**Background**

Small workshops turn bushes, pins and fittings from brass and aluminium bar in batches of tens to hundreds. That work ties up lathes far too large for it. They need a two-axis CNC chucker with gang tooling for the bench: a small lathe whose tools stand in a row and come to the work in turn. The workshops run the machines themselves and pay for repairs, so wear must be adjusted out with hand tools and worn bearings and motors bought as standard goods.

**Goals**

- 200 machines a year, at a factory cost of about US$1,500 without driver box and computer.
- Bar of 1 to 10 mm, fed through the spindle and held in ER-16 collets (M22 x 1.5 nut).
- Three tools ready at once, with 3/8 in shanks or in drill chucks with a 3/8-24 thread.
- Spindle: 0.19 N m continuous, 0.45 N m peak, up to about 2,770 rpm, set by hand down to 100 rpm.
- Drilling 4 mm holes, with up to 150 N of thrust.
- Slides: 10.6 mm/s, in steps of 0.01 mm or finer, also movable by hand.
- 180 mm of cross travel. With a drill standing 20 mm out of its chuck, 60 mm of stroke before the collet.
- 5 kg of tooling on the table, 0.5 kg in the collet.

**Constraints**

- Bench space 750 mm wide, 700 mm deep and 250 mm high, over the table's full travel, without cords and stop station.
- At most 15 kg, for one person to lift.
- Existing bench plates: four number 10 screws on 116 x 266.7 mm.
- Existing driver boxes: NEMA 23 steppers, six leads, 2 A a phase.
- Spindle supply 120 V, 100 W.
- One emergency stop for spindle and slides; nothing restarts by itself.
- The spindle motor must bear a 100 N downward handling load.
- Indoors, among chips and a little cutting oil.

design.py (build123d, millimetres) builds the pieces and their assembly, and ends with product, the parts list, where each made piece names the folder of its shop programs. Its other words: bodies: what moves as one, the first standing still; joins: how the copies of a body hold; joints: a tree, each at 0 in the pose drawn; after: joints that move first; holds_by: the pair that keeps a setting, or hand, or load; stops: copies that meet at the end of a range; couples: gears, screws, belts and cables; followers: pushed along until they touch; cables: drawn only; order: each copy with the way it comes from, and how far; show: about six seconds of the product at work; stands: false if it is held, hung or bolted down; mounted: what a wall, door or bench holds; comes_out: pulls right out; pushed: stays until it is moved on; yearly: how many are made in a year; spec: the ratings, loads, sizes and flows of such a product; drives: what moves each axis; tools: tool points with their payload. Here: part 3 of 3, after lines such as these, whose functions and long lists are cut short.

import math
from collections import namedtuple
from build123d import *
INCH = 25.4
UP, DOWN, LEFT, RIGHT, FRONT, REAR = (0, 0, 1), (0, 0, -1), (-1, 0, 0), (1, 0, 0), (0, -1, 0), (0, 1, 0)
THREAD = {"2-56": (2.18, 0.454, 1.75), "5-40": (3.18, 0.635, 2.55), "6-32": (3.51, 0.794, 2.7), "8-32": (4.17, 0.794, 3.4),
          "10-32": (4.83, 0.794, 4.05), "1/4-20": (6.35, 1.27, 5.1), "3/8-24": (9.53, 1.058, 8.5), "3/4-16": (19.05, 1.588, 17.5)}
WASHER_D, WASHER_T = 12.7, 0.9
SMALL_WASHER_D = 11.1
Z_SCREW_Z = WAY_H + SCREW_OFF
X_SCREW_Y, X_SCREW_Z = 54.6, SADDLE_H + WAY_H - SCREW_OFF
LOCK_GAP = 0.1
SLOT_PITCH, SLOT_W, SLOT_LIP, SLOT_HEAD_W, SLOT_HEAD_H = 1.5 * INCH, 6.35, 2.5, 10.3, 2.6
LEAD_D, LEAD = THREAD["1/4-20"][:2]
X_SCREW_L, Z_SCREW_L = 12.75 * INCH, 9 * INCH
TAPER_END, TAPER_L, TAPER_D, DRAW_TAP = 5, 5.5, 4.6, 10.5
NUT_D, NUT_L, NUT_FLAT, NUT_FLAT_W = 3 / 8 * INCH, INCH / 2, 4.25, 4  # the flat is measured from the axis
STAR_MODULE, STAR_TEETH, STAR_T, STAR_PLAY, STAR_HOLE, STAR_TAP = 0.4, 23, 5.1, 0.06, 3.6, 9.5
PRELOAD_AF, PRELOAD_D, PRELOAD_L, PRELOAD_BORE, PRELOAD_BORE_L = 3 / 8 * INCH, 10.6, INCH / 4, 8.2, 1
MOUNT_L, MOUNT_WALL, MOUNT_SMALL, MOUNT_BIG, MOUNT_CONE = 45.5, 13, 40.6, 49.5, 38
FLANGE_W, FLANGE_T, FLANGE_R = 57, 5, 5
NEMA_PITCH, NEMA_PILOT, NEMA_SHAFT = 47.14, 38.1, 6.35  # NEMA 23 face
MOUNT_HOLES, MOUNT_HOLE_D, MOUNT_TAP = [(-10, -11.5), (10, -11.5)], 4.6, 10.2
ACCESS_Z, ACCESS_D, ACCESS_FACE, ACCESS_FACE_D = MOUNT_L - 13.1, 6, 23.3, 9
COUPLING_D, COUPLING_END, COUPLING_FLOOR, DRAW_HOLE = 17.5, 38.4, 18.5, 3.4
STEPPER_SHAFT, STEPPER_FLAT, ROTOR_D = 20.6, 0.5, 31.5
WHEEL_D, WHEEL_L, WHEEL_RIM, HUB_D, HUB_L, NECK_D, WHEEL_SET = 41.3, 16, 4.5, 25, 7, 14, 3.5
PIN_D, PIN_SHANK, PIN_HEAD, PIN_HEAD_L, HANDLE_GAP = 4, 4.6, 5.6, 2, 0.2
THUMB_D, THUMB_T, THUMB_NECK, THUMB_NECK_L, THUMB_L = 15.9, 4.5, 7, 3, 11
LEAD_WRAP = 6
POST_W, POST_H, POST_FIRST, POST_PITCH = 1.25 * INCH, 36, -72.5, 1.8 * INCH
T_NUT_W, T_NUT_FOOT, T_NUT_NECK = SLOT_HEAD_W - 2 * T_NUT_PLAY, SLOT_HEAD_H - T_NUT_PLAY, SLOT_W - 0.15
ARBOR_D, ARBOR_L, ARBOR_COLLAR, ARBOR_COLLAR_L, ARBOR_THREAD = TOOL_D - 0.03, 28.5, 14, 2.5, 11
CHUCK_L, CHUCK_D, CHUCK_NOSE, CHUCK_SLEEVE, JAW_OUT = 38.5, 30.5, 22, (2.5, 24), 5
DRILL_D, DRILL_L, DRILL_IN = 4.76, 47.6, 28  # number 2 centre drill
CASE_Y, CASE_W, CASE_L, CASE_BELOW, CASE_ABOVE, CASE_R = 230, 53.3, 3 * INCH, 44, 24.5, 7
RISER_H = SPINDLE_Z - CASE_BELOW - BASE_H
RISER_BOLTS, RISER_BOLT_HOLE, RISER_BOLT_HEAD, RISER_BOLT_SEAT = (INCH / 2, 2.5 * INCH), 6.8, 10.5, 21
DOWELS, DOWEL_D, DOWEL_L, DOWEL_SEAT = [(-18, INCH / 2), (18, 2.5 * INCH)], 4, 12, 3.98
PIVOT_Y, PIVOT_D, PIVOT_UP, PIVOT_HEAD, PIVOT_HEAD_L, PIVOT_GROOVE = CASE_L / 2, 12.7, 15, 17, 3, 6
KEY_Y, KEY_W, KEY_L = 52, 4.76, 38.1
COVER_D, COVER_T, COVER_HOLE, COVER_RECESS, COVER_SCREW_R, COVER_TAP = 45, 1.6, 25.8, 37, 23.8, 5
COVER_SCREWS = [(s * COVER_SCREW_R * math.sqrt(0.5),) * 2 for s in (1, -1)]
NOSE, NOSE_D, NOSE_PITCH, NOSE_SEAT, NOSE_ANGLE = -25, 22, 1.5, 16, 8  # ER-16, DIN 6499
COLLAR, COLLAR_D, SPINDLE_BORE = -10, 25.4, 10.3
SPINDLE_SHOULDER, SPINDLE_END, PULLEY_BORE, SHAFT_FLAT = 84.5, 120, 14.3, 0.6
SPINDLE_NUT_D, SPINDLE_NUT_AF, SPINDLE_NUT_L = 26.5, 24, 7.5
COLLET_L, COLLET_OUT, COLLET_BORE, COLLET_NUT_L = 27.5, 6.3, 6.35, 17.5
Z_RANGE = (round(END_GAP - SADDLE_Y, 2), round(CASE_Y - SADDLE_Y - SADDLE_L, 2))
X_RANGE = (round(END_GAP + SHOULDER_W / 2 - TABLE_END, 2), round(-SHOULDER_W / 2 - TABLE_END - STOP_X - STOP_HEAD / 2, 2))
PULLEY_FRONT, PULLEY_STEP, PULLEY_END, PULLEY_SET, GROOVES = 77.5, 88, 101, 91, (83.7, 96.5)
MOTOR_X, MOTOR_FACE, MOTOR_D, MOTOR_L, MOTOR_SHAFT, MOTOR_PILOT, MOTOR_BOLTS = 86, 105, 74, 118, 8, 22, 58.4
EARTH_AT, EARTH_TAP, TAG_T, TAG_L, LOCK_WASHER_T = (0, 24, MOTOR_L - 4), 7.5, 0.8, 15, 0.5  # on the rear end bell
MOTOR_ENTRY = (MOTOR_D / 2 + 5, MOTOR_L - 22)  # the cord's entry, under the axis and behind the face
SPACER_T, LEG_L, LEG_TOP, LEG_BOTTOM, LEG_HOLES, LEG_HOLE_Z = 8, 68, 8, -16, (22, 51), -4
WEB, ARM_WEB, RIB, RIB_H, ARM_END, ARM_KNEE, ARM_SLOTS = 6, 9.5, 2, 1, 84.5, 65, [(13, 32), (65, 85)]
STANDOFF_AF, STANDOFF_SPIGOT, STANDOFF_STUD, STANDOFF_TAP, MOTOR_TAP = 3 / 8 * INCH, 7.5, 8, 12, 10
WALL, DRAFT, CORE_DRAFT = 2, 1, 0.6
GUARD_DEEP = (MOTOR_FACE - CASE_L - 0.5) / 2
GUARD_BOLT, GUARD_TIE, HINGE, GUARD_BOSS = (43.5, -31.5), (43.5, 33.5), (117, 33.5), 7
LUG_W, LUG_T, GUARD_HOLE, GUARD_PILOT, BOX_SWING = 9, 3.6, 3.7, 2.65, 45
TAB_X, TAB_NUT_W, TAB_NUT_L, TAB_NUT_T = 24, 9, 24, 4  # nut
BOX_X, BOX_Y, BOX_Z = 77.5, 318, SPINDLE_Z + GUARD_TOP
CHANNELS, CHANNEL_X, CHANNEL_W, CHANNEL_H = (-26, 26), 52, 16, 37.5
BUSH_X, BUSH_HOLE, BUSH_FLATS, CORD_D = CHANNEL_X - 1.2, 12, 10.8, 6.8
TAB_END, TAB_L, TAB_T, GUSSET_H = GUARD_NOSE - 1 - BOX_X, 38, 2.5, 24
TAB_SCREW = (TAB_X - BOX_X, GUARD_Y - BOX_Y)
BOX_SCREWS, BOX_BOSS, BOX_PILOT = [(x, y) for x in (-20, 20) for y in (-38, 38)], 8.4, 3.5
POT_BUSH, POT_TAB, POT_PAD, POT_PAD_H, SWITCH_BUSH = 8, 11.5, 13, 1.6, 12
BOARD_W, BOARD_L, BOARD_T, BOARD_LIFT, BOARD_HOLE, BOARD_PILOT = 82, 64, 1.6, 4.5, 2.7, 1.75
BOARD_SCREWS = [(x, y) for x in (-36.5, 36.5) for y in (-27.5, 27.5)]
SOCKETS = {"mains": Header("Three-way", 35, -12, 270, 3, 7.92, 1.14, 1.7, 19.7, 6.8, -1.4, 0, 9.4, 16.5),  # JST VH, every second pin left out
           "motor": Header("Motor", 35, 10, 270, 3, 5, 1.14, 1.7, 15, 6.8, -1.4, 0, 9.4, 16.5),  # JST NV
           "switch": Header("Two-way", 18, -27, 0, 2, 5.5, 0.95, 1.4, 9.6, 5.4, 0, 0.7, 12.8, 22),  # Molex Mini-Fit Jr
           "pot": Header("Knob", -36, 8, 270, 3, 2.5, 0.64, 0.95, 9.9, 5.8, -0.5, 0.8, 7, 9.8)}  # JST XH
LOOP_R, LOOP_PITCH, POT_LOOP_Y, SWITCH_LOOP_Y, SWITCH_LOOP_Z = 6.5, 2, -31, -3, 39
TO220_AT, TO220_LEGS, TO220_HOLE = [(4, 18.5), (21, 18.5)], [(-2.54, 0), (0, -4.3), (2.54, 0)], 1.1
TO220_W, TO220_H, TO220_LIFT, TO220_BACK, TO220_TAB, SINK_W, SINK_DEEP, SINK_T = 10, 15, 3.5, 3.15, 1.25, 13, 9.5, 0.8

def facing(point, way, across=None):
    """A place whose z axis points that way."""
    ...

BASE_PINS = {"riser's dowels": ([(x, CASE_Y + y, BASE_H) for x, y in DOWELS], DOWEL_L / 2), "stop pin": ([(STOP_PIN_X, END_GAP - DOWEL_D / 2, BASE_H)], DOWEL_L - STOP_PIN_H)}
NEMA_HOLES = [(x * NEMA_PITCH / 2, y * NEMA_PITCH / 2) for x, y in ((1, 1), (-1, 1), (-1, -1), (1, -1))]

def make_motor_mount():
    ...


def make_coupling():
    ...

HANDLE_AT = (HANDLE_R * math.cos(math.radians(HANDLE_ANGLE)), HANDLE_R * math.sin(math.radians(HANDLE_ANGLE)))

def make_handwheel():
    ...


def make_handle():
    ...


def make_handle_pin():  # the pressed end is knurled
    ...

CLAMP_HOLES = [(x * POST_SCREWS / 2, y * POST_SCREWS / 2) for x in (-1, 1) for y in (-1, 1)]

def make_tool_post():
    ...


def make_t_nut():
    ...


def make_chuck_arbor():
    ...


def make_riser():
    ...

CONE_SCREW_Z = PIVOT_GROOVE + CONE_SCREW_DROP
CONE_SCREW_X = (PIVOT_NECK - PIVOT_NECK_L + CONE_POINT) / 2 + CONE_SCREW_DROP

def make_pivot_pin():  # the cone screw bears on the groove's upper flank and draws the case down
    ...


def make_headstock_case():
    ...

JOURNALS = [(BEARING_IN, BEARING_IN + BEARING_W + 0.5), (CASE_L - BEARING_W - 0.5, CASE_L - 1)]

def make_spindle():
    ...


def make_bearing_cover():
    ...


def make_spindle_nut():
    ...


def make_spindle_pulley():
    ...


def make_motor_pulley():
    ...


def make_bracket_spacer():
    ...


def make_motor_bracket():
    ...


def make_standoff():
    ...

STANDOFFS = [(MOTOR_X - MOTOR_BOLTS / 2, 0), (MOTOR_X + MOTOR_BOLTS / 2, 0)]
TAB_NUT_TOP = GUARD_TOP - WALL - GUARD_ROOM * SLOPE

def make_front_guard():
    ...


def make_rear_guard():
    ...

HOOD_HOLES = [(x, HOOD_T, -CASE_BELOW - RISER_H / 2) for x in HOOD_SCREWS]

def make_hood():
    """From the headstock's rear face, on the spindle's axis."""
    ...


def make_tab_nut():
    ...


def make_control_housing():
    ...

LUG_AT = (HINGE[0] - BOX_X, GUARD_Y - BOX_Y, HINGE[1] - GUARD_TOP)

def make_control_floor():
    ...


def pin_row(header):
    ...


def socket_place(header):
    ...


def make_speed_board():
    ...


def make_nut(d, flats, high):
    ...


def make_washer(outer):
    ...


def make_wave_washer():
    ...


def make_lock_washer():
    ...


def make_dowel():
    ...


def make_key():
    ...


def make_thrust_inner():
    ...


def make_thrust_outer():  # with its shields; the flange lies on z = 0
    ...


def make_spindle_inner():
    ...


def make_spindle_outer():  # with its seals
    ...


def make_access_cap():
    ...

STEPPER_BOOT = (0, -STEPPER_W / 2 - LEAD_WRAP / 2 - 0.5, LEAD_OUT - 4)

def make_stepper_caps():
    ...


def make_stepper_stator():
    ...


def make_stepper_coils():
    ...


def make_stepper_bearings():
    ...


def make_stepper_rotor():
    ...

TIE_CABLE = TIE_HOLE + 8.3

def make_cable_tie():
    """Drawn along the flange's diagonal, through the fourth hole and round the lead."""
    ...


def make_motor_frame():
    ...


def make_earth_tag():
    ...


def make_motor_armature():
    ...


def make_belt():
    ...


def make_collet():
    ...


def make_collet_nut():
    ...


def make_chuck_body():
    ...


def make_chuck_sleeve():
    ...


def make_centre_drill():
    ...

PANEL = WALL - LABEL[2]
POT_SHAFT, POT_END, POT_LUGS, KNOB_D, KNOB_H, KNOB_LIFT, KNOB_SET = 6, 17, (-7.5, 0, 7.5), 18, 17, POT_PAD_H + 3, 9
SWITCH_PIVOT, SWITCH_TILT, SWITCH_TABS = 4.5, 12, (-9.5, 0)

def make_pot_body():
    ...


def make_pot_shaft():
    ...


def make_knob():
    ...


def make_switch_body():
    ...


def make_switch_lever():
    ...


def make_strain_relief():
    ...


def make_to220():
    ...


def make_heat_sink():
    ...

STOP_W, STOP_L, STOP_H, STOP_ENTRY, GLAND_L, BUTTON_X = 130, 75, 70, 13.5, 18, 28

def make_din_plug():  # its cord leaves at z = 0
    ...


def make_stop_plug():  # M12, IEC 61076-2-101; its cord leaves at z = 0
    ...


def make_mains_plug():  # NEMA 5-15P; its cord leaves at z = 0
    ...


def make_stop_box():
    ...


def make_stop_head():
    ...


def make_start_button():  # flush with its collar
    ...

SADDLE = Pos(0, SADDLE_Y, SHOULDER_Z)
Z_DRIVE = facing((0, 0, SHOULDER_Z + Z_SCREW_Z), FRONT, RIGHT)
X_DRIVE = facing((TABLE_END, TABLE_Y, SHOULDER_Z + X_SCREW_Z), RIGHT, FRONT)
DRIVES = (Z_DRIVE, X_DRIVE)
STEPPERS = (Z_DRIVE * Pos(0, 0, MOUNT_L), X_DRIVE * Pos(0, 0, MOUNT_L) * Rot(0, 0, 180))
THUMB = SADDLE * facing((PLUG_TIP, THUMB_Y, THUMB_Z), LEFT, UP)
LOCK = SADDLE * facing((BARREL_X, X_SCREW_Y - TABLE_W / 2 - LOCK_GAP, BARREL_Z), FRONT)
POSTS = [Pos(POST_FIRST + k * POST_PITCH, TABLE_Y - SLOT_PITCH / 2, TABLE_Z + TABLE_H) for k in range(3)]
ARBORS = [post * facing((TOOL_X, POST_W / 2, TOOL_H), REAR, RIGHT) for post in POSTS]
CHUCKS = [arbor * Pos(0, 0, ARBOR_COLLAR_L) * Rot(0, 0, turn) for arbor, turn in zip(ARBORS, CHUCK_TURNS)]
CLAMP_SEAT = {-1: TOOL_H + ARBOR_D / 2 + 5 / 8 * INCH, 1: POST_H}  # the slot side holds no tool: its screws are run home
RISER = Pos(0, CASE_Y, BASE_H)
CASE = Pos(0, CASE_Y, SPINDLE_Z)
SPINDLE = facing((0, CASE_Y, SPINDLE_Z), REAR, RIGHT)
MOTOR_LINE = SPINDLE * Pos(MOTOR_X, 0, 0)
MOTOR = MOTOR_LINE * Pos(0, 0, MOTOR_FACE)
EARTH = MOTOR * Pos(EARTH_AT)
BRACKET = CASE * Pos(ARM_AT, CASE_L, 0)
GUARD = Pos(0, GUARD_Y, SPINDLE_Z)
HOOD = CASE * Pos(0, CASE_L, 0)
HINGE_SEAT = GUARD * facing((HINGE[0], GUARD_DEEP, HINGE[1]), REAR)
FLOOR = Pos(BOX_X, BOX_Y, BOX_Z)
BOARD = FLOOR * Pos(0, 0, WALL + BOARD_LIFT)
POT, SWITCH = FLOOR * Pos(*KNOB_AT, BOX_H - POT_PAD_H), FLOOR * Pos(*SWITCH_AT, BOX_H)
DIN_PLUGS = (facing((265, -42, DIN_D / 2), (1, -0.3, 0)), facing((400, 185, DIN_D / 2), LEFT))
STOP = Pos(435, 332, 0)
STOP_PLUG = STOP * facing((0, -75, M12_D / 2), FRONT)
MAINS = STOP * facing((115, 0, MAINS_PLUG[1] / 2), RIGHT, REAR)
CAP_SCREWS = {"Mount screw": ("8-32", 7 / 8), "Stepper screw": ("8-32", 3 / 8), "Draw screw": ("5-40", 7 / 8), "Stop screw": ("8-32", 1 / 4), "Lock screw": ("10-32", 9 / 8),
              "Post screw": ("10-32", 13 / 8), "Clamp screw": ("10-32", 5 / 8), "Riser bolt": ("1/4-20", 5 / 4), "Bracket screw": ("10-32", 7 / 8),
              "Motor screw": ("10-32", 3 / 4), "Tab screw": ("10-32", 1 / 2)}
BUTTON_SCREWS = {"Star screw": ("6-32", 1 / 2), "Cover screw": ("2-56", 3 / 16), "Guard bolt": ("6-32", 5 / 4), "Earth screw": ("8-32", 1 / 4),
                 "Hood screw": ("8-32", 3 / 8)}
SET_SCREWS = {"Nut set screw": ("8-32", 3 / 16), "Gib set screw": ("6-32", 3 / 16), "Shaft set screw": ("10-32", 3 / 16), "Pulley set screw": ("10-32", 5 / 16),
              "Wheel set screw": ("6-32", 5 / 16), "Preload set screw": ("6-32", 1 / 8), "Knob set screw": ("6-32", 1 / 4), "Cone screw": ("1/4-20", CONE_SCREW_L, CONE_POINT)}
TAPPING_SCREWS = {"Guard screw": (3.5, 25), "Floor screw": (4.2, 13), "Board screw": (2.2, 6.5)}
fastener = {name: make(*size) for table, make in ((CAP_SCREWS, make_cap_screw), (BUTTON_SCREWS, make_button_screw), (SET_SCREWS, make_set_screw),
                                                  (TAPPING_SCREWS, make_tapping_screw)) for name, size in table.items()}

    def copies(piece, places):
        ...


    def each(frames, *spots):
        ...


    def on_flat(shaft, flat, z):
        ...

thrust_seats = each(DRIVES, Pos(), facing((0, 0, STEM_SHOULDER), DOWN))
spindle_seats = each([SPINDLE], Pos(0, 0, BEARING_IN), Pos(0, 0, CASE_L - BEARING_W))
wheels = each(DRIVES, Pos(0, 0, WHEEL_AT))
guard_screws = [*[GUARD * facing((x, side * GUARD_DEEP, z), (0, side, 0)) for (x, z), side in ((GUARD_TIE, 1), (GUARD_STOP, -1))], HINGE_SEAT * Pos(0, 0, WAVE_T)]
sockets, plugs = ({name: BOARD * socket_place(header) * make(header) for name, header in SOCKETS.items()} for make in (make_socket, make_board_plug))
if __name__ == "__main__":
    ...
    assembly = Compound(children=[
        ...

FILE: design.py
        *copies(make_motor_mount(), DRIVES),  # Motor mount
        *copies(fastener["Mount screw"], each(DRIVES, *[Pos(x, y, MOUNT_WALL) for x, y in MOUNT_HOLES])),  # Mount screw
        *copies(make_thrust_outer(), thrust_seats),  # Thrust bearing outer
        *copies(make_thrust_inner(), thrust_seats),  # Thrust bearing inner
        *copies(make_coupling(), DRIVES),  # Coupling
        *copies(fastener["Draw screw"], each(DRIVES, Pos(0, 0, COUPLING_FLOOR))),  # Draw screw
        *copies(fastener["Shaft set screw"], each(DRIVES, on_flat(NEMA_SHAFT, STEPPER_FLAT, ACCESS_Z))),  # Shaft set screw
        *copies(fastener["Wheel set screw"], each(wheels, on_flat(NEMA_SHAFT, STEPPER_FLAT, WHEEL_SET))),  # Wheel set screw
        *copies(make_access_cap(), each(DRIVES, facing((-ACCESS_FACE, 0, ACCESS_Z), LEFT))),  # Access cap
        *copies(make_stepper_caps(), STEPPERS),  # Stepper caps
        *copies(make_stepper_stator(), STEPPERS),  # Stepper stator
        *copies(make_stepper_coils(), STEPPERS),  # Stepper coils
        *copies(make_stepper_bearings(), STEPPERS),  # Stepper bearings
        *copies(make_stepper_rotor(), each(DRIVES, Pos(0, 0, MOUNT_L))),  # Stepper rotor
        *copies(fastener["Stepper screw"], each(STEPPERS, *[Pos(x, y, FLANGE_T) for x, y in NEMA_HOLES[:3]])),  # Stepper screw
        *copies(make_cable_tie(), each(STEPPERS, Rot(0, 0, -45))),  # Cable tie
        *copies(make_handwheel(), wheels),  # Handwheel
        *copies(make_handle_pin(), each(wheels, Pos(*HANDLE_AT, WHEEL_L))),  # Handle pin
        *copies(make_handle(), each(wheels, Pos(*HANDLE_AT, WHEEL_L + HANDLE_GAP))),  # Handle

        *copies(make_tool_post(), POSTS),  # Tool post
        *copies(make_t_nut(), each(POSTS, Pos(0, 0, -SLOT_LIP - T_NUT_FOOT))),  # T-nut
        *copies(make_washer(WASHER_D), each(POSTS, Pos(0, 0, POST_H))),  # Post washer
        *copies(fastener["Post screw"], each(POSTS, Pos(0, 0, POST_H + WASHER_T))),  # Post screw
        *copies(fastener["Clamp screw"], each(POSTS, *[Pos(x, y, CLAMP_SEAT[math.copysign(1, x)]) for x, y in CLAMP_HOLES])),  # Clamp screw
        *copies(make_chuck_arbor(), ARBORS),  # Chuck arbor
        *copies(make_chuck_body(), CHUCKS),  # Chuck body
        *copies(make_chuck_sleeve(), CHUCKS),  # Chuck sleeve
        CHUCKS[2] * Pos(0, 0, CHUCK_L + JAW_OUT - DRILL_IN) * make_centre_drill(),  # Centre drill-1

        RISER * make_riser(),  # Riser-1
        *copies(make_dowel(), [Pos(x, y, z - depth) for places, depth in BASE_PINS.values() for x, y, z in places]),  # Dowel
        *copies(fastener["Riser bolt"], [facing((0, CASE_Y + y, RISER_BOLT_SEAT), DOWN) for y in RISER_BOLTS]),  # Riser bolt
        RISER * Pos(0, PIVOT_Y, RISER_H) * make_pivot_pin(),  # Pivot pin-1
        RISER * Pos(0, KEY_Y, RISER_H) * make_key(),  # Key-1
        CASE * make_headstock_case(),  # Headstock case-1
        RISER * facing((-CONE_SCREW_X, PIVOT_Y, RISER_H + CONE_SCREW_Z), LEFT) * fastener["Cone screw"],  # Cone screw-1
        *copies(make_spindle_outer(), spindle_seats),  # Spindle bearing outer
        *copies(make_spindle_inner(), spindle_seats),  # Spindle bearing inner
        SPINDLE * make_spindle(),  # Spindle-1
        SPINDLE * make_bearing_cover(),  # Bearing cover-1
        *copies(fastener["Cover screw"], [CASE * facing((x, -COVER_T, z), FRONT) for x, z in COVER_SCREWS]),  # Cover screw
        SPINDLE * Pos(0, 0, CASE_L) * make_spindle_nut(),  # Spindle nut-1
        SPINDLE * facing((0, -THREAD["3/4-16"][0] / 2, CASE_L + SPINDLE_NUT_L / 2), FRONT) * fastener["Preload set screw"],  # Preload set screw-1
        SPINDLE * Pos(0, 0, NOSE) * make_collet(),  # Collet-1
        SPINDLE * Pos(0, 0, NOSE) * make_collet_nut(),  # Collet nut-1
        SPINDLE * make_spindle_pulley(),  # Spindle pulley-1
        MOTOR_LINE * make_motor_pulley(),  # Motor pulley-1
        SPINDLE * on_flat(PULLEY_BORE, SHAFT_FLAT, PULLEY_SET) * fastener["Pulley set screw"],  # Pulley set screw-1
        MOTOR_LINE * on_flat(MOTOR_SHAFT, SHAFT_FLAT, PULLEY_SET) * fastener["Pulley set screw"],  # Pulley set screw-2
        SPINDLE * Pos(0, 0, GROOVES[1]) * make_belt(),  # Belt-1

        BRACKET * make_bracket_spacer(),  # Bracket spacer-1
        BRACKET * make_motor_bracket(),  # Motor bracket-1
        *copies(fastener["Bracket screw"], [BRACKET * facing((WEB, -y, LEG_HOLE_Z), RIGHT) for y in LEG_HOLES]),  # Bracket screw
        *copies(make_standoff(), [SPINDLE * Pos(x, 0, CASE_L) for x, _ in STANDOFFS]),  # Standoff
        *copies(make_washer(SMALL_WASHER_D), [*[CASE * facing((x, CASE_L - ARM_WEB, 0), FRONT) for x, _ in STANDOFFS], FLOOR * Pos(*TAB_SCREW, WALL + TAB_T)]),  # Washer
        *copies(fastener["Motor screw"], [CASE * facing((x, CASE_L - ARM_WEB - WASHER_T, 0), FRONT) for x, _ in STANDOFFS]),  # Motor screw
        MOTOR * make_motor_frame(),  # Spindle motor frame-1
        MOTOR * make_motor_armature(),  # Spindle motor armature-1
        EARTH * make_earth_tag(),  # Earth tag-1
        EARTH * Pos(0, 0, TAG_T) * make_lock_washer(),  # Earth washer-1
        EARTH * Pos(0, 0, TAG_T + LOCK_WASHER_T) * fastener["Earth screw"],  # Earth screw-1
        GUARD * make_front_guard(),  # Front guard-1
        GUARD * make_rear_guard(),  # Rear guard-1
        HOOD * make_hood(),  # Hood-1
        *copies(fastener["Hood screw"], [HOOD * facing(point, REAR) for point in HOOD_HOLES]),  # Hood screw
        GUARD * Pos(TAB_X, 0, TAB_NUT_TOP) * make_tab_nut(),  # Tab nut-1
        GUARD * facing((GUARD_BOLT[0], GUARD_DEEP, GUARD_BOLT[1]), REAR) * fastener["Guard bolt"],  # Guard bolt-1
        GUARD * facing((GUARD_BOLT[0], -GUARD_DEEP, GUARD_BOLT[1]), FRONT) * make_nut(THREAD["6-32"][0], 6.35, 2.4),  # Guard nut-1
        *copies(fastener["Guard screw"], guard_screws),  # Guard screw
        HINGE_SEAT * make_wave_washer(),  # Hinge washer-1

        FLOOR * make_control_floor(),  # Control floor-1
        FLOOR * Pos(0, 0, WALL) * make_control_housing(),  # Control housing-1
        *copies(fastener["Floor screw"], [FLOOR * facing((x, y, 0), DOWN) for x, y in BOX_SCREWS]),  # Floor screw
        FLOOR * Pos(*TAB_SCREW, WALL + TAB_T + WASHER_T) * fastener["Tab screw"],  # Tab screw-1
        BOARD * make_speed_board(),  # Speed board-1
        *copies(fastener["Board screw"], [BOARD * Pos(x, y, BOARD_T) for x, y in BOARD_SCREWS]),  # Board screw
        BOARD * Pos(*TO220_AT[0], BOARD_T) * make_to220(),  # Transistor-1
        BOARD * Pos(*TO220_AT[1], BOARD_T) * make_to220(),  # Free-wheel diode-1
        *copies(make_heat_sink(), [BOARD * Pos(x, y + TO220_BACK, BOARD_T + TO220_LIFT) for x, y in TO220_AT]),  # Heat sink
        sockets["mains"],  # Three-way socket-1
        sockets["motor"],  # Motor socket-1
        sockets["switch"],  # Two-way socket-1
        sockets["pot"],  # Knob socket-1
        plugs["mains"],  # Three-way plug-1
        plugs["motor"],  # Motor plug-1
        plugs["switch"],  # Two-way plug-1
        plugs["pot"],  # Knob plug-1
        *copies(make_strain_relief(), [FLOOR * facing((BUSH_X, y, 0), DOWN, RIGHT) for y in CHANNELS]),  # Strain relief
        POT * make_pot_body(),  # Potentiometer-1
        POT * make_pot_shaft(),  # Potentiometer shaft-1
        POT * Pos(0, 0, POT_PAD_H + PANEL) * make_nut(POT_BUSH, 11, 2),  # Potentiometer nut-1
        POT * Pos(0, 0, KNOB_LIFT) * make_knob(),  # Knob-1
        POT * facing((-1.5, 0, KNOB_LIFT + KNOB_SET), LEFT) * fastener["Knob set screw"],  # Knob set screw-1
        SWITCH * make_switch_body(),  # Power switch-1
        SWITCH * Pos(0, 0, SWITCH_PIVOT) * Rot(0, -SWITCH_TILT, 0) * make_switch_lever(),  # Switch lever-1
        SWITCH * Pos(0, 0, PANEL) * make_nut(SWITCH_BUSH, 14, 2.5),  # Switch nut-1
        *copies(make_din_plug(), DIN_PLUGS),  # DIN plug
        STOP * make_stop_box(),  # Stop box-1
        STOP * Pos(-BUTTON_X, 0, STOP_H) * make_stop_head(),  # Stop button-1
        STOP * Pos(BUTTON_X, 0, STOP_H) * make_start_button(),  # Start button-1
        STOP_PLUG * make_stop_plug(),  # Stop plug-1
        MAINS * make_mains_plug(),  # Mains plug-1
    ])


# ---------------------------------------------------------------- product

def made(folder, material, finish, **more):
    return {"folder": folder, "material": material, "finish": finish, **more}


def bought(name, material, finish, grams, **more):
    return {"bought": name, "material": material, "finish": finish, "grams": grams, **more}


def thread(size, male, z0, z1, x=0, y=0):
    d, pitch = THREAD[size][:2] if size in THREAD else size
    return {"male": male, "d": d, "pitch": pitch, "from": [x, y, z0], "to": [x, y, z1]}


def inch_screw(name, kind, size, inches, z0, z1, finish="blackened steel"):
    return {"bought": f"ASME B18.3 {kind} {size} x {inches:g} in{LOCKING.get(name, '')}", "material": "alloy steel", "finish": finish, "threads": [thread(size, True, z0, z1)]}


def names(piece, *numbers):
    return [f"{piece}-{n}" for n in numbers]


def spot(place, point=(0, 0, 0)):
    return [round(v, 2) for v in (place * Pos(point)).position]


def way(place, direction=UP):
    return [round(v, 3) for v in (place * Pos(direction)).position - place.position]


def put(copies, direction, travel):
    return {"put": [copies] if isinstance(copies, str) else copies, "from": list(direction), "travel": travel}


def first(*copies):
    return {"put": list(copies)}


def stepper(n):
    return [f"Stepper {part}-{n}" for part in ("caps", "stator", "coils", "bearings")]


def drive_case(n):
    return [f"Motor mount-{n}", f"Access cap-{n}", f"Cable tie-{n}", *stepper(n), *names("Mount screw", 2 * n - 1, 2 * n),
            *names("Thrust bearing outer", 2 * n - 1, 2 * n), *names("Stepper screw", 3 * n - 2, 3 * n - 1, 3 * n)]


def drive_shaft(axis, n):
    return [f"{axis} leadscrew-1", f"{axis} preload nut-1", *[f"{piece}-{n}" for piece in ("Coupling", "Draw screw", "Stepper rotor", "Handwheel", "Handle", "Handle pin")],
            *names("Thrust bearing inner", 2 * n - 1, 2 * n), f"Shaft set screw-{n}", f"Wheel set screw-{n}"]


def bearing(kind, n):
    return [f"{kind} bearing outer-{n}", f"{kind} bearing inner-{n}"]


def drive_steps(axis, n, length):
    out, back, side = way(DRIVES[n - 1]), way(DRIVES[n - 1], DOWN), way(DRIVES[n - 1], LEFT)
    # The backlash nut rides in on its screw and is run up to the saddle until the play is gone; only then does the star wheel lock it.
    return [{"group": f"{axis} screw", "steps": [first(f"{axis} leadscrew-1"), put(f"{axis} backlash nut-1", out, 65)]},
            put(f"@{axis} screw", out, length), put(f"Star wheel-{n}", out, 8), put(f"Star screw-{n}", out, 15), put(f"{axis} preload nut-1", out, 15),
            {"group": f"{axis} mount", "steps": [first(f"Motor mount-{n}"), put(bearing("Thrust", 2 * n - 1), back, 10), put(bearing("Thrust", 2 * n), out, 45), put(f"Coupling-{n}", out, 50)]},
            put(f"@{axis} mount", out, 15), put(f"Draw screw-{n}", out, 55), put(names("Mount screw", 2 * n - 1, 2 * n), out, 60),
            put([*stepper(n), f"Stepper rotor-{n}"], out, 30), put(f"Shaft set screw-{n}", side, 30), put(f"Access cap-{n}", side, 10),
            put(names("Stepper screw", 3 * n - 2, 3 * n - 1, 3 * n), out, 60), {"put": [f"Cable tie-{n}"], "in_place": "threaded"},
            {"group": f"{axis} handwheel", "steps": [first(f"Handwheel-{n}"), put(f"Handle-{n}", out, 5), put(f"Handle pin-{n}", out, 30)]},
            put(f"@{axis} handwheel", out, 22), put(f"Wheel set screw-{n}", side, 15)]


def post_steps(n):
    return [put(f"T-nut-{n}", LEFT, 260), put(f"Tool post-{n}", UP, 20), put(f"Post washer-{n}", UP, 10), put(f"Post screw-{n}", UP, 45),
            {"group": f"chuck {n}", "steps": [first(f"Chuck arbor-{n}"), put([f"Chuck body-{n}", f"Chuck sleeve-{n}"], REAR, 15)]},
            put(f"@chuck {n}", REAR, 32), put(names("Clamp screw", *range(4 * n - 3, 4 * n + 1)), UP, 20)]


def on(body, place, point, direction):
    return [body, spot(place, point), way(place, direction)]


def stepper_lead(body, place):
    corner = TIE_CABLE * math.sqrt(0.5)
    return [on(body, place, STEPPER_BOOT, DOWN), on(body, place, (corner, -corner, 0), (0.7, 0.7, 0))]


def board_pin(socket, pin, direction):
    header = SOCKETS[socket]
    return on("control", BOARD * socket_place(header), (pin_row(header)[pin], 0, header.plug_top), direction)


def wire(colour, *through):
    return {"d": 1.6, "finish": f"{colour} plastic", "through": list(through)}

def cord_cores(socket, y, colours):
    return [wire(colour, on("control", FLOOR, (BUSH_X, y + dy, 12), UP), on("control", FLOOR, (42, y + dy, 32), (-1, 0, 0.5)), board_pin(socket, pin, DOWN))
            for pin, (dy, colour) in enumerate(zip((1.8, 0, -1.8), colours))]


def looped(start, corners, end):
    """From start to end in the control box, in square runs through the corners, each rounded to LOOP_R."""
    points, through = [Vector(point) for point in (start[1], *corners, end[1])], [start]
    for before, corner, after in zip(points, points[1:], points[2:]):
        for side, run in ((-1, corner - before), (1, after - corner)):
            point = corner + run.normalized() * side * LOOP_R
            if min((point - Vector(other[1])).length for other in (through[-1], end)) > LOOP_R / 2:
                through.append(on("control", Pos(), tuple(point), tuple(run.normalized())))
    return [*through, end]


def pot_lead(pin, lug):
    start, end = on("control", POT, (-22, lug, -3.55), LEFT), board_pin("pot", pin, DOWN)
    (_, y, top), (pin_x, pin_y, _) = start[1], end[1]
    x, turn, low = pin_x + (pin - 1) * LOOP_PITCH, BOX_Y + POT_LOOP_Y, top - 2 * LOOP_R
    return looped(start, [(x, y, top), (x, turn, top), (x, turn, low), (x, pin_y, low)], end)


def switch_lead(pin, tab):
    start, end = on("control", SWITCH, (tab, 3.15, -25), REAR), board_pin("switch", pin, DOWN)
    (x, _, low), (pin_x, pin_y, _) = start[1], end[1]
    y, top = BOX_Y + SWITCH_LOOP_Y, BOX_Z + SWITCH_LOOP_Z - pin * LOOP_PITCH
    return looped(start, [(x, y, low), (x, y, top), (pin_x, y, top), (pin_x, pin_y, top)], end)


ALU, STEEL, TOUGH_STEEL, BRASS, POM = "aluminium 6061-T6", "free-cutting steel 11SMnPb30", "alloy steel 42CrMo4", "brass C360", "acetal (POM)"
BLACK, RED, BRIGHT = "#1f1f28 anodised aluminium", "#b0202e anodised aluminium", "aluminium"
STEPPER = "NEMA stepper motor 23, 56 x 54, dual D shaft 6.35, 0.95 N m, 3.2 V 2 A, six leads"
DC_MOTOR = "permanent-magnet DC motor 90 V 60 W, 6100 rpm, 74 x 118, with thermal cut-out"
THRUST = "flanged ball bearing F698ZZ 8 x 19 x 6"
CHUCK = "keyed drill chuck 1/4 in, 3/8-24 mount"
POTENTIOMETER = "rotary potentiometer 24 mm, 10k linear, D shaft 17, M8"
TOGGLE = "short-bat toggle switch, 12 x 8 bush, single pole, 10 A 250 V, double insulated"
STOP_STATION = "emergency stop station with no-volt release, 130 x 75, latching 40 mm head, start button, 4-pole contactor, 120 V coil"
LOCKING = {"Preload set screw": ", brass tip", "Cone screw": ", cone point",
           **dict.fromkeys(("Shaft set screw", "Wheel set screw", "Pulley set screw", "Nut set screw", "Gib set screw", "Draw screw", "Stop screw", "Cover screw"), ", nylon patch")}
BOARD_SOCKETS, BOARD_PLUGS = ([f"{header.piece} {half}-1" for header in SOCKETS.values()] for half in ("socket", "plug"))
HOT_PARTS = ["Transistor-1", "Free-wheel diode-1"]
TOOL_X_AT = [round(-spot(arbor)[0], 2) for arbor in ARBORS]

product = {
    "name": "Two-axis CNC chucker with gang tooling",
    "yearly": 200,
    "pieces": {
        "Base": made("base", ALU, BLACK),
        "Saddle": made("saddle", ALU, BLACK),
        "Table": made("table", ALU, BLACK),
        "Gib": made("gib", POM, "#55585c plastic"),
        "Gib lock": made("gib_lock", "stainless steel 304", "stainless steel"),
        # The Z leadscrew and its three nuts are left-handed; their threads are listed without a hand
        "Z leadscrew": made("z_leadscrew", "steel C45", "steel", threads=[thread("1/4-20", True, 0, TAPER_END - Z_SCREW_L)]),
        "X leadscrew": made("x_leadscrew", "steel C45", "steel", threads=[thread("1/4-20", True, 0, TAPER_END - X_SCREW_L)]),
        **{f"{axis} nut": made(f"{axis.lower()}_nut", BRASS, "brass", threads=[thread("1/4-20", False, 0, NUT_L)]) for axis in "ZX"},
        **{f"{axis} backlash nut": made(f"{axis.lower()}_backlash_nut", BRASS, "brass", threads=[thread("1/4-20", False, 0, STAR_T)]) for axis in "ZX"},
        **{f"{axis} preload nut": made(f"{axis.lower()}_preload_nut", STEEL, "blackened steel", threads=[thread("1/4-20", False, -PRELOAD_BORE_L, -PRELOAD_L)]) for axis in "ZX"},
        "Star wheel": made("star_wheel", BRASS, "brass"),
        "Thumbscrew": made("thumbscrew", STEEL, "blackened steel", threads=[thread("10-32", True, -1.5, -THUMB_L)]),
        "Lock plug": made("lock_plug", POM, "white plastic"),
        "Lock barrel": made("lock_barrel", ALU, BLACK),
        "Motor mount": made("motor_mount", ALU, BLACK),
        "Coupling": made("coupling", TOUGH_STEEL, "steel"),
        "Handwheel": made("handwheel", ALU, RED),
        "Handle": made("handle", POM, "black plastic"),
        "Handle pin": made("handle_pin", STEEL, "blackened steel"),
        "Tool post": made("tool_post", ALU, BLACK),
        "T-nut": made("t_nut", STEEL, "blackened steel"),
        "Chuck arbor": made("chuck_arbor", STEEL, "steel"),
        "Riser": made("riser", ALU, BRIGHT),
        "Pivot pin": made("pivot_pin", STEEL, "blackened steel"),
        "Headstock case": made("headstock_case", ALU, BLACK),
        "Spindle": made("spindle", TOUGH_STEEL, "ground steel", threads=[thread("3/4-16", True, JOURNALS[1][1] + 2.5, SPINDLE_SHOULDER), thread((NOSE_D, NOSE_PITCH), True, NOSE, COLLAR - 2.5)]),
        "Bearing cover": made("bearing_cover", ALU, BRIGHT),
        "Spindle nut": made("spindle_nut", STEEL, "blackened steel", threads=[thread("3/4-16", False, 0, SPINDLE_NUT_L)]),
        "Spindle pulley": made("spindle_pulley", ALU, BRIGHT),
        "Motor pulley": made("motor_pulley", ALU, BRIGHT),
        "Bracket spacer": made("bracket_spacer", ALU, BLACK),
        "Motor bracket": made("motor_bracket", "aluminium A356", BRIGHT),
        "Standoff": made("standoff", STEEL, "zinc steel"),
        "Front guard": made("front_guard", "ABS V0", "black plastic"),
        "Rear guard": made("rear_guard", "ABS V0", "black plastic"),
        "Hood": made("hood", "mild steel S235", "black paint"),
        "Tab nut": made("tab_nut", "mild steel S235", "blackened steel"),
        "Control floor": made("control_floor", "ABS V0", "black plastic"),
        "Control housing": made("control_housing", "ABS V0", "black plastic"),
        "Speed board": made("speed_board", "FR4", "green"),

        **{name: inch_screw(name, "socket head cap screw", size, inches, 0, -inches * INCH) for name, (size, inches) in CAP_SCREWS.items()},
        **{name: inch_screw(name, "button head screw", size, inches, 0, -inches * INCH, "blackened steel" if name == "Star screw" else "zinc steel") for name, (size, inches) in BUTTON_SCREWS.items()},
        **{name: inch_screw(name, "socket set screw", size, inches, inches * INCH, 0) for name, (size, inches, *_) in SET_SCREWS.items()},
        **{name: {"bought": f"TAPPING {d}x{length}"} for name, (d, length) in TAPPING_SCREWS.items()},
        "Guard nut": bought("all-metal hexagon lock nut 6-32, small pattern", "steel", "zinc steel", 0.5, threads=[thread("6-32", False, 0, 2.4)]),
        "Post washer": bought("flat washer no. 10, 1/2 in", "steel", "zinc steel", 0.7),
        "Washer": bought("flat washer no. 10, 7/16 in", "steel", "zinc steel", 0.5),
        "Hinge washer": {"bought": "DIN137 M4"},
        "Dowel": {"bought": f"ISO2338 {DOWEL_D}x{DOWEL_L}"},
        "Key": bought("parallel key 3/16 x 3/16 x 1 1/2 in", "steel", "steel", 6.6),
        "Thrust bearing outer": bought(THRUST, "bearing steel", "steel", 6),
        "Thrust bearing inner": bought(THRUST, "bearing steel", "steel", 2.3),
        "Spindle bearing outer": {"bought": "BEARING 6004"},
        "Spindle bearing inner": {"bought": "BEARING 6004"},
        "Access cap": bought("barbed push-in cap for a 6 mm hole, grip 4.6", "LDPE", "black plastic", 0.1),
        "Cable tie": bought("cable tie 2.5 x 100, nylon, 80 N", "PA6", "black plastic", 0.3, flexible=True),
        "Stepper caps": bought(STEPPER, "die-cast aluminium", "aluminium", 85),
        "Stepper stator": bought(STEPPER, "laminated steel", "#2e2e34 paint", 265),
        "Stepper coils": bought(STEPPER, "copper", "copper", 65),
        "Stepper bearings": bought(STEPPER, "bearing steel", "steel", 15),
        "Stepper rotor": bought(STEPPER, "steel", "ground steel", 190),
        "Spindle motor frame": bought(DC_MOTOR, "steel", "black paint", 1250, threads=[*[thread("10-32", False, 0, MOTOR_TAP, x - MOTOR_X) for x, _ in STANDOFFS],
                                                                                      thread("8-32", False, EARTH_AT[2], EARTH_AT[2] - EARTH_TAP, *EARTH_AT[:2])]),
        "Earth washer": bought("toothed lock washer no. 8", "spring steel", "zinc steel", 0.1),
        "Earth tag": bought("crimp ring terminal no. 8, 18 AWG", "copper", "tin", 0.7),
        "Spindle motor armature": bought(DC_MOTOR, "steel", "steel", 800),
        "Belt": bought("V-belt 5 x 3, pitch length 315, reinforced urethane", "rubber", "#c88a4a rubber", 5, flexible=True),
        "Collet": bought("ER-16 collet 1/4 in, DIN 6499", "spring steel", "ground steel", 21),
        "Collet nut": bought("ER-16 clamping nut, type A, M22 x 1.5", "steel", "blackened steel", 32, threads=[thread((NOSE_D, NOSE_PITCH), False, -3, COLLET_NUT_L - COLLET_OUT - 0.2)]),
        "Chuck body": bought(CHUCK, "steel", "#c9c2ae steel", 90, threads=[thread("3/8-24", False, 0, ARBOR_THREAD + 1)]),
        "Chuck sleeve": bought(CHUCK, "steel", "#c9bda0 steel", 55),
        "Centre drill": bought("centre drill no. 2, HSS", "tool steel", "steel", 5, prop=True),
        "Potentiometer": bought(POTENTIOMETER, "zinc steel", "zinc steel", 20, threads=[thread((POT_BUSH, 0.75), True, 1, 7)]),
        "Potentiometer shaft": bought(POTENTIOMETER, "PA6", "black plastic", 1),
        "Potentiometer nut": bought("panel nut M8 x 0.75", "brass", "nickel", 1, threads=[thread((POT_BUSH, 0.75), False, 0, 2)]),
        "Knob": bought("fluted control knob 18 x 17, 6 mm shaft", "bakelite", "black plastic", 5,
                       threads=[{**thread("6-32", False, 0, 0), "from": [-POT_SHAFT / 2, 0, KNOB_SET], "to": [-KNOB_D / 2, 0, KNOB_SET]}]),
        "Power switch": bought(TOGGLE, "bakelite", "nickel", 22, threads=[thread((SWITCH_BUSH, 1), True, 0.5, 8)]),
        "Switch lever": bought(TOGGLE, "brass", "chrome", 4),
        "Switch nut": bought("panel nut M12 x 1", "brass", "nickel", 1.5, threads=[thread((SWITCH_BUSH, 1), False, 0, 2.5)]),
        "Strain relief": bought("strain relief bushing, hole 12 x 10.8, round cord 6.8", "PA6", "black plastic", 1.4),
        "Transistor": bought("MOSFET STP24N60M2, TO-220, 600 V 18 A, 0.19 ohm", "epoxy", "black plastic", 1.9),
        "Free-wheel diode": bought("fast double diode MUR1640CT, TO-220, 400 V 16 A", "epoxy", "black plastic", 1.9),
        "Heat sink": bought("clip-on heat sink for TO-220, 13 x 9.5 x 15, 30 K/W", "aluminium", BLACK, 1.1),
        "Three-way socket": bought("JST VH header B3P5-VH, 250 V 10 A", "PA6", "white plastic", 1),
        "Three-way plug": bought("JST VH plug VHR-5N, keyed, 250 V 10 A", "PA6", "white plastic", 1.5),
        "Motor socket": bought("JST NV header B03P-NV, 250 V 10 A", "PA6", "white plastic", 0.9),
        "Motor plug": bought("JST NV plug NVR-03, keyed, 250 V 10 A", "PA6", "white plastic", 1.2),
        "Two-way socket": bought("Molex Mini-Fit Jr header 5566-02A, 600 V 9 A", "PA6", "white plastic", 0.7),
        "Two-way plug": bought("Molex Mini-Fit Jr plug 5557-02R, keyed, 600 V 9 A", "PA6", "white plastic", 0.9),
        "Knob socket": bought("JST XH header B3B-XH-A, 3 A", "PA6", "white plastic", 0.3),
        "Knob plug": bought("JST XH plug XHP-3, keyed, 3 A", "PA6", "white plastic", 0.25),
        "DIN plug": bought("DIN cable plug, 5 pins, keyed, 4 A", "PVC", "black plastic", 12),
        "Stop plug": bought("circular cable plug M12 A, 4 pins, straight, 250 V, 4 A", "PA6", "black plastic", 23),
        "Stop box": bought(STOP_STATION, "ABS", "yellow plastic", 420),
        "Stop button": bought(STOP_STATION, "PA6", "red plastic", 14),
        "Start button": bought(STOP_STATION, "PA6", "green plastic", 1),
        "Mains plug": bought("NEMA mains plug 5-15P, 2.4 m cord SVT 18/3, 10 A", "PVC", "black plastic", 27),
    },
    "bodies": {
        "base": [],
        "saddle": ["Saddle-1", "Z nut-1", "X nut-1", "Z backlash nut-1", "X backlash nut-1",
                   *[f"{piece}-{n}" for piece in ("Gib", "Gib lock", "Gib set screw", "Nut set screw", "Star wheel", "Star screw") for n in (1, 2)]],
        "table": ["Table-1", *names("Stop screw", 1, 2), "Centre drill-1", *drive_case(2), *names("Clamp screw", *range(1, 13)),
                  *[f"{piece}-{n}" for piece in ("Tool post", "T-nut", "Post washer", "Post screw", "Chuck arbor", "Chuck body", "Chuck sleeve") for n in (1, 2, 3)]],
        "Z screw": drive_shaft("Z", 1),
        "X screw": drive_shaft("X", 2),
        "spindle": ["Spindle-1", "Spindle nut-1", "Preload set screw-1", "Collet-1", "Collet nut-1", "Spindle pulley-1", "Pulley set screw-1", *names("Spindle bearing inner", 1, 2)],
        "armature": ["Spindle motor armature-1", "Motor pulley-1", "Pulley set screw-2"],
        "thumbscrew": ["Thumbscrew-1"],
        "plug": ["Lock plug-1"],
        "lock screw": ["Lock screw-1"],
        "barrel": ["Lock barrel-1"],
        "control": ["Control floor-1", "Control housing-1", "Speed board-1", "Potentiometer-1", "Potentiometer nut-1", "Power switch-1", "Switch nut-1", "Washer-3",
                    *BOARD_SOCKETS, *BOARD_PLUGS, *HOT_PARTS, *names("Heat sink", 1, 2), *names("Strain relief", 1, 2),
                    *names("Floor screw", 1, 2, 3, 4), *names("Board screw", 1, 2, 3, 4)],
        "tab screw": ["Tab screw-1"],
        "knob": ["Potentiometer shaft-1", "Knob-1", "Knob set screw-1"],
        "lever": ["Switch lever-1"],
        "stop button": ["Stop button-1"],
        "start button": ["Start button-1"],
    },
    "joins": [
        *[[f"{axis} preload nut-1", f"{axis} leadscrew-1", "glue"] for axis in "ZX"],  # threadlocker, once the preload is set
        *[[f"Dowel-{n}", "Base-1", "press"] for n in (1, 2, 3)],
        *[[f"Handle pin-{n}", f"Handwheel-{n}", "press"] for n in (1, 2)],
        *[[f"Access cap-{n}", f"Motor mount-{n}", "snap"] for n in (1, 2)],
        *[[f"Cable tie-{n}", f"Motor mount-{n}", "tie"] for n in (1, 2)],
        *[[f"Thrust bearing outer-{n}", f"Motor mount-{(n + 1) // 2}", "press"] for n in (1, 2, 3, 4)],
        *[[f"Spindle bearing outer-{n}", "Headstock case-1", "press"] for n in (1, 2)],
        ["Spindle bearing inner-1", "Spindle-1", "press"],
        *[[f"Strain relief-{n}", "Control floor-1", "snap"] for n in (1, 2)],
        *[[part, "Speed board-1", "solder"] for part in BOARD_SOCKETS + HOT_PARTS],
        *[[f"Heat sink-{n}", part, "clamp"] for n, part in enumerate(HOT_PARTS, 1)],
        *[[plug, socket, "press"] for plug, socket in zip(BOARD_PLUGS, BOARD_SOCKETS)],
    ],
    "joints": [
        {"name": "Z", "type": "slide", "on": "base", "moves": "saddle", "at": spot(SADDLE, (0, X_SCREW_Y, Z_SCREW_Z)), "axis": REAR, "range": Z_RANGE,
         "after": {"X": X_RANGE[1]}},  # a tool that stands before the spindle meets it sooner
        {"name": "X", "type": "slide", "on": "saddle", "moves": "table", "at": spot(SADDLE, (0, X_SCREW_Y, X_SCREW_Z)), "axis": RIGHT, "range": X_RANGE},
        {"name": "spindle", "type": "hinge", "on": "base", "moves": "spindle", "at": spot(SPINDLE, (0, 0, CASE_L / 2)), "axis": FRONT},
        {"name": "Z screw", "type": "hinge", "on": "base", "moves": "Z screw", "at": spot(Z_DRIVE), "axis": REAR},
        {"name": "X screw", "type": "hinge", "on": "table", "moves": "X screw", "at": spot(X_DRIVE), "axis": RIGHT},
        {"name": "armature", "type": "hinge", "on": "base", "moves": "armature", "at": spot(MOTOR), "axis": FRONT},
        {"name": "Z lock", "type": "screw", "on": "saddle", "moves": "thumbscrew", "at": spot(THUMB), "axis": RIGHT, "pitch": THREAD["10-32"][1], "range": [-3240, 45], "comes_out": True},
        {"name": "plug", "type": "slide", "on": "saddle", "moves": "plug", "at": spot(THUMB), "axis": RIGHT, "range": [0, LOCK_GAP]},
        {"name": "X lock", "type": "screw", "on": "saddle", "moves": "lock screw", "at": spot(LOCK), "axis": REAR, "pitch": THREAD["10-32"][1], "range": [-3960, 45], "comes_out": True},
        {"name": "barrel", "type": "slide", "on": "saddle", "moves": "barrel", "at": spot(LOCK), "axis": REAR, "range": [0, LOCK_GAP]},
        {"name": "control box", "type": "hinge", "on": "base", "moves": "control", "at": spot(FLOOR, LUG_AT), "axis": REAR, "range": [0, BOX_SWING], "after": {"tab screw": -3600},
         "holds_by": ["Rear guard-1", "Control floor-1"]},
        {"name": "tab screw", "type": "screw", "on": "base", "moves": "tab screw", "at": spot(FLOOR, (*TAB_SCREW, 0)), "axis": DOWN, "pitch": THREAD["10-32"][1], "range": [-3600, 0],
         "comes_out": True},
        {"name": "speed knob", "type": "hinge", "on": "control", "moves": "knob", "at": spot(POT), "axis": DOWN, "range": [0, 300], "holds_by": ["Potentiometer-1", "Potentiometer shaft-1"]},
        {"name": "power switch", "type": "hinge", "on": "control", "moves": "lever", "at": spot(SWITCH, (0, 0, SWITCH_PIVOT)), "axis": REAR, "range": [0, 2 * SWITCH_TILT],
         "holds_by": ["Power switch-1", "Switch lever-1"]},
        {"name": "emergency stop", "type": "slide", "on": "base", "moves": "stop button", "at": spot(STOP, (-BUTTON_X, 0, STOP_H)), "axis": DOWN, "range": [0, 5],
         "holds_by": ["Stop box-1", "Stop button-1"]},
        {"name": "start", "type": "slide", "on": "base", "moves": "start button", "at": spot(STOP, (BUTTON_X, 0, STOP_H)), "axis": DOWN, "range": [0, 3],
         "holds_by": ["Stop box-1", "Start button-1"]},  # the unit's own spring returns it
    ],
    "stops": [{"joint": "Z", "at": Z_RANGE[0], "between": ["Saddle-1", "Dowel-3"]},
              {"joint": "Z", "at": Z_RANGE[1], "between": ["Saddle-1", "Riser-1"]},
              {"joint": "X", "at": X_RANGE[0], "between": ["Stop screw-2", "Saddle-1"]},
              {"joint": "X", "at": X_RANGE[1], "between": ["Stop screw-1", "Saddle-1"]},
              {"joint": "control box", "at": BOX_SWING, "between": ["Control floor-1", "Rear guard-1"]},
              {"joint": "plug", "at": LOCK_GAP, "between": ["Lock plug-1", "Gib-1"]},
              {"joint": "barrel", "at": LOCK_GAP, "between": ["Lock barrel-1", "Table-1"]}],
    "followers": [{"joint": "plug", "between": ["Lock plug-1", "Thumbscrew-1"], "pushed": True},
                  {"joint": "barrel", "between": ["Lock barrel-1", "Lock screw-1"], "pushed": True}],
    "couples": [*[{"follows": f"{axis} screw", "drive": axis, "ratio": 360 / LEAD, "between": [f"{axis} leadscrew-1", f"{axis} {nut}-1"], "left": axis == "Z"}
                  for axis in "ZX" for nut in ("nut", "backlash nut")],
                {"follows": "armature", "drive": "spindle", "between": ["Motor pulley-1", "Spindle pulley-1"], "belt": "Belt-1"}],  # 2.2 to 1; 3.7 to 1 in the front grooves
    # Slides: a third of the 0.95 N m holding torque, running, through a screw of 25% efficiency. Spindle: the motor's 0.094 N m times 2.2, less the belt's loss.
    "drives": [{"joint": "Z", "by": ["Stepper stator-1", "Stepper rotor-1"], "rated": 390, "peak": 800, "speed": 10.6},
               {"joint": "X", "by": ["Stepper stator-2", "Stepper rotor-2"], "rated": 390, "peak": 800, "speed": 10.6},
               {"joint": "spindle", "by": ["Spindle motor frame-1", "Spindle motor armature-1"], "rated": 0.19, "peak": 0.45, "speed": 16630}],
    "tools": [{"on": "Chuck body-3", "at": spot(CHUCKS[2], (0, 0, CHUCK_L + JAW_OUT)), "payload_kg": 5},
              {"on": "Collet-1", "at": spot(SPINDLE, (0, 0, NOSE - COLLET_OUT)), "payload_kg": 0.5}],
    # Stop station: the start button pulls in a contactor, which holds itself by its first pole through the stop button's NC contact.
    # A stop or a mains cut drops it out; releasing the stop button starts nothing until the start button is pressed again.
    # Mains, 120 V AC, 2 A: plug, the contactor's second pole, front cord, board socket J1, fuse F1 (3.15 A), power switch on J3, varistor, bridge, choke.
    # Motor rail, rectified mains on the film capacitor C2, chopped to 2 to 90 V, 0.8 A and 2 A at peak: socket J2, rear cord, spindle motor, transistor Q1, shunt.
    # Control rail, 12 V: the potentiometer on J4 sets the speed, which rises clockwise; with its wiper or its plug off, the spindle stops.
    # Earth: plug, J1, J2, rear cord, the earth screw on the motor's frame, and through the steel standoffs, the bracket and its screws to the headstock.
    # Stepper rail, 24 V DC, 2 A a phase: the driver box (a cabinet of its own), one DIN plug and one wrapped six-wire lead for each stepper.
    # Through the stop plug the contactor's third pole breaks the driver box's supply and its fourth halts the program. There are no brakes, encoders, sensors or fans.
    "cables": [
        {"d": LEAD_WRAP, "finish": "black plastic", "through": [*stepper_lead("base", STEPPERS[0]), ["base", [60, -22, 14], [1, 0.5, -0.4]], ["base", [138, -4, 3.2], RIGHT],
                                                                ["base", [211, -20, 3.2], [1, -0.35, 0]], on("base", DIN_PLUGS[0], (0, 0, 0), UP)]},
        {"d": LEAD_WRAP, "finish": "black plastic", "through": [*stepper_lead("table", STEPPERS[1]), ["table", [192, 152, 42], RIGHT], ["table", [240, 135, 30], [1, -0.3, -0.3]],
                                                                ["base", [455, 150, 3.2], [0.6, 1, 0]], on("base", DIN_PLUGS[1], (0, 0, 0), UP)]},
        {"d": CORD_D, "finish": "black rubber", "through": [on("base", STOP, (-STOP_W / 2 - GLAND_L, 0, STOP_ENTRY), LEFT), ["base", [275, 288, 4], [-1, -0.1, 0]],
                                                            ["base", [225, 288, 10], [-1, 0, 0.35]], ["base", [157, 294, 90], [-0.55, 0, 1]],
                                                            on("control", FLOOR, (BUSH_X, CHANNELS[0], -7), UP), on("control", FLOOR, (BUSH_X, CHANNELS[0], 12), UP)]},
        {"d": CORD_D, "finish": "black rubber", "through": [on("base", MAINS, (0, 0, 0), DOWN), on("base", STOP, (STOP_W / 2 + GLAND_L, 0, STOP_ENTRY), LEFT)]},
        {"d": 5, "finish": "black rubber", "through": [on("base", STOP, (0, -STOP_L / 2 - GLAND_L, STOP_ENTRY), FRONT), on("base", STOP_PLUG, (0, 0, 0), UP)]},
        {"d": CORD_D, "finish": "dark grey rubber", "through": [on("control", FLOOR, (BUSH_X, CHANNELS[1], 12), DOWN), on("control", FLOOR, (BUSH_X, CHANNELS[1], -7), DOWN),
                                                                ["base", [135, 349, 86], [0, 0.4, -1]], ["base", [114, 388, 58], [-0.7, 1, -0.2]], on("base", MOTOR, (0, *MOTOR_ENTRY), UP)]},
        wire("green", on("base", MOTOR, (0, MOTOR_ENTRY[0] + 3, MOTOR_ENTRY[1] + 14), UP), on("base", EARTH, (0, TAG_L, 1.8), FRONT)),
        *cord_cores("mains", CHANNELS[0], ("green", "white", "black")),
        *cord_cores("motor", CHANNELS[1], ("black", "red", "green")),
        # the track's anticlockwise end goes to J4.1 (low), the wiper to J4.2, the clockwise end to J4.3 (12 V)
        *[wire(colour, *pot_lead(pin, y)) for pin, (y, colour) in enumerate(zip(reversed(POT_LUGS), ("black", "white", "red")))],
        *[wire("black", *switch_lead(pin, x)) for pin, x in enumerate(SWITCH_TABS)],
    ],
    "order": [
        first("Base-1"), put(names("Dowel", 1, 2), UP, 10),
        {"group": "riser", "steps": [first("Riser-1"), put("Pivot pin-1", DOWN, 30), put("Key-1", UP, 5)]},
        put("@riser", UP, 10), put(names("Riser bolt", 1, 2), DOWN, 55),
        {"group": "saddle", "steps": [
            first("Saddle-1"), put("Z nut-1", REAR, 35), put("Nut set screw-1", UP, 12), put("X nut-1", LEFT, 15), put("Nut set screw-2", DOWN, 20),
            put("Gib lock-2", LEFT, 18), put("Gib set screw-2", REAR, 22), put("Gib-2", REAR, 30)]},
        put("@saddle", FRONT, 125), put("Dowel-3", UP, 12),
        {"group": "Z gib", "steps": [first("Gib-1"), put("Gib lock-1", DOWN, 10)]},
        put("@Z gib", FRONT, 120), put("Gib set screw-1", LEFT, 8),
        {"group": "table", "steps": [first("Table-1"), put("Stop screw-1", DOWN, 10)]},
        put("@table", LEFT, 185), put("Stop screw-2", DOWN, 10),
        put("Lock plug-1", LEFT, 15), put("Thumbscrew-1", LEFT, 10), put("Lock barrel-1", FRONT, 22), put("Lock screw-1", FRONT, 32),
        *drive_steps("Z", 1, Z_SCREW_L), *drive_steps("X", 2, X_SCREW_L),
        {"group": "spindle", "steps": [first("Spindle-1"), put(bearing("Spindle", 1), REAR, 122)]},
        {"group": "headstock", "steps": [
            first("Headstock case-1"), put("@spindle", FRONT, 125), put(bearing("Spindle", 2), REAR, 60), put("Spindle nut-1", REAR, 48), put("Preload set screw-1", UP, 8),
            put("Bearing cover-1", FRONT, 30), put(names("Cover screw", 1, 2), FRONT, 8), put("Spindle pulley-1", REAR, 45), put("Pulley set screw-1", LEFT, 35),
            put("Collet-1", FRONT, 25), put("Collet nut-1", FRONT, 15)]},
        put("@headstock", UP, 20), put("Cone screw-1", LEFT, 25),
        put("Bracket spacer-1", RIGHT, 10), put("Motor bracket-1", RIGHT, 10), put(names("Bracket screw", 1, 2), RIGHT, 25),
        {"group": "motor", "steps": [
            first("Spindle motor frame-1", "Spindle motor armature-1"), put("Earth tag-1", REAR, 8), put("Earth washer-1", REAR, 8), put("Earth screw-1", REAR, 10),
            put("Rear guard-1", FRONT, 30), put("Motor pulley-1", FRONT, 25), put("Pulley set screw-2", LEFT, 15),
            put(names("Standoff", 1, 2), FRONT, 15), put("Belt-1", FRONT, 25), put("Tab nut-1", FRONT, 20), put("Front guard-1", FRONT, 18),
            put("Guard bolt-1", REAR, 35), put("Guard nut-1", FRONT, 5), put("Guard screw-1", REAR, 28), put("Guard screw-2", FRONT, 28)]},
        put("@motor", REAR, 50), put(names("Washer", 1, 2), FRONT, 8), put(names("Motor screw", 1, 2), FRONT, 20),
        put("Hood-1", REAR, 50), put(names("Hood screw", 1, 2), REAR, 15),
        {"group": "housing", "steps": [
            first("Control housing-1"), put(["Potentiometer-1", "Potentiometer shaft-1"], DOWN, 60), put("Potentiometer nut-1", UP, 18),
            put(["Power switch-1", "Switch lever-1"], DOWN, 65), put("Switch nut-1", UP, 25), put("Knob-1", UP, 18), put("Knob set screw-1", LEFT, 10)]},
        {"group": "board", "steps": [first("Speed board-1"), put(BOARD_SOCKETS + HOT_PARTS, UP, 5), put(names("Heat sink", 1, 2), UP, 18)]},
        {"group": "control", "steps": [
            first("Control floor-1"), put(names("Strain relief", 1, 2), DOWN, 12), put("@board", UP, 10), put(names("Board screw", 1, 2, 3, 4), UP, 10),
            put(BOARD_PLUGS, UP, 12), put("@housing", UP, 30), put(names("Floor screw", 1, 2, 3, 4), DOWN, 15)]},
        put("@control", UP, 32), put("Hinge washer-1", RIGHT, 25), put("Guard screw-3", REAR, 28), put("Washer-3", UP, 5), put("Tab screw-1", UP, 15),
        *post_steps(3), *post_steps(2), *post_steps(1), put("Centre drill-1", REAR, 30),
        put([*names("DIN plug", 1, 2), "Stop plug-1", "Mains plug-1"], UP, 30), put(["Stop box-1", "Stop button-1", "Start button-1"], UP, 30),
    ],
    "show": [
        {"move": {"start": 3}, "seconds": 0.3},
        {"move": {"start": 0, "power switch": 2 * SWITCH_TILT, "speed knob": 200, "X": TOOL_X_AT[2]}, "seconds": 0.6},
        {"move": {"Z": 55, "spindle": 1080}, "seconds": 1, "steady": True},
        {"move": {"Z": 30, "spindle": 1620}, "seconds": 0.5, "steady": True},
        {"move": {"X": TOOL_X_AT[1], "spindle": 2340}, "seconds": 0.7, "steady": True},
        {"move": {"Z": 70, "spindle": 3060}, "seconds": 0.7, "steady": True},
        {"move": {"Z": 30, "spindle": 3600}, "seconds": 0.5, "steady": True},
        {"move": {"X": TOOL_X_AT[0], "spindle": 4320}, "seconds": 0.7, "steady": True},
        {"move": {"Z": 70, "spindle": 5040}, "seconds": 0.7, "steady": True},
        {"move": {"Z": 0, "spindle": 5760}, "seconds": 0.7, "steady": True},
    ],
    "stands": False,  # it is screwed to the bench through the base's four holes: with the table run out it would tip
    "mounted": ["Base-1"],
    "spec": {"grams": 12000, "volts": 120, "watts": 100,
             "mates": [["Motor mount-1", "NEMA 23"], ["Spindle-1", "M22x1.5"]],
             "loads": [{"on": "Chuck body-3", "newtons": 150, "way": list(FRONT)}, {"on": "Spindle motor frame-1", "newtons": 100, "way": list(DOWN)},
                       {"joint": "spindle", "newton_metres": 0.45}]},
}
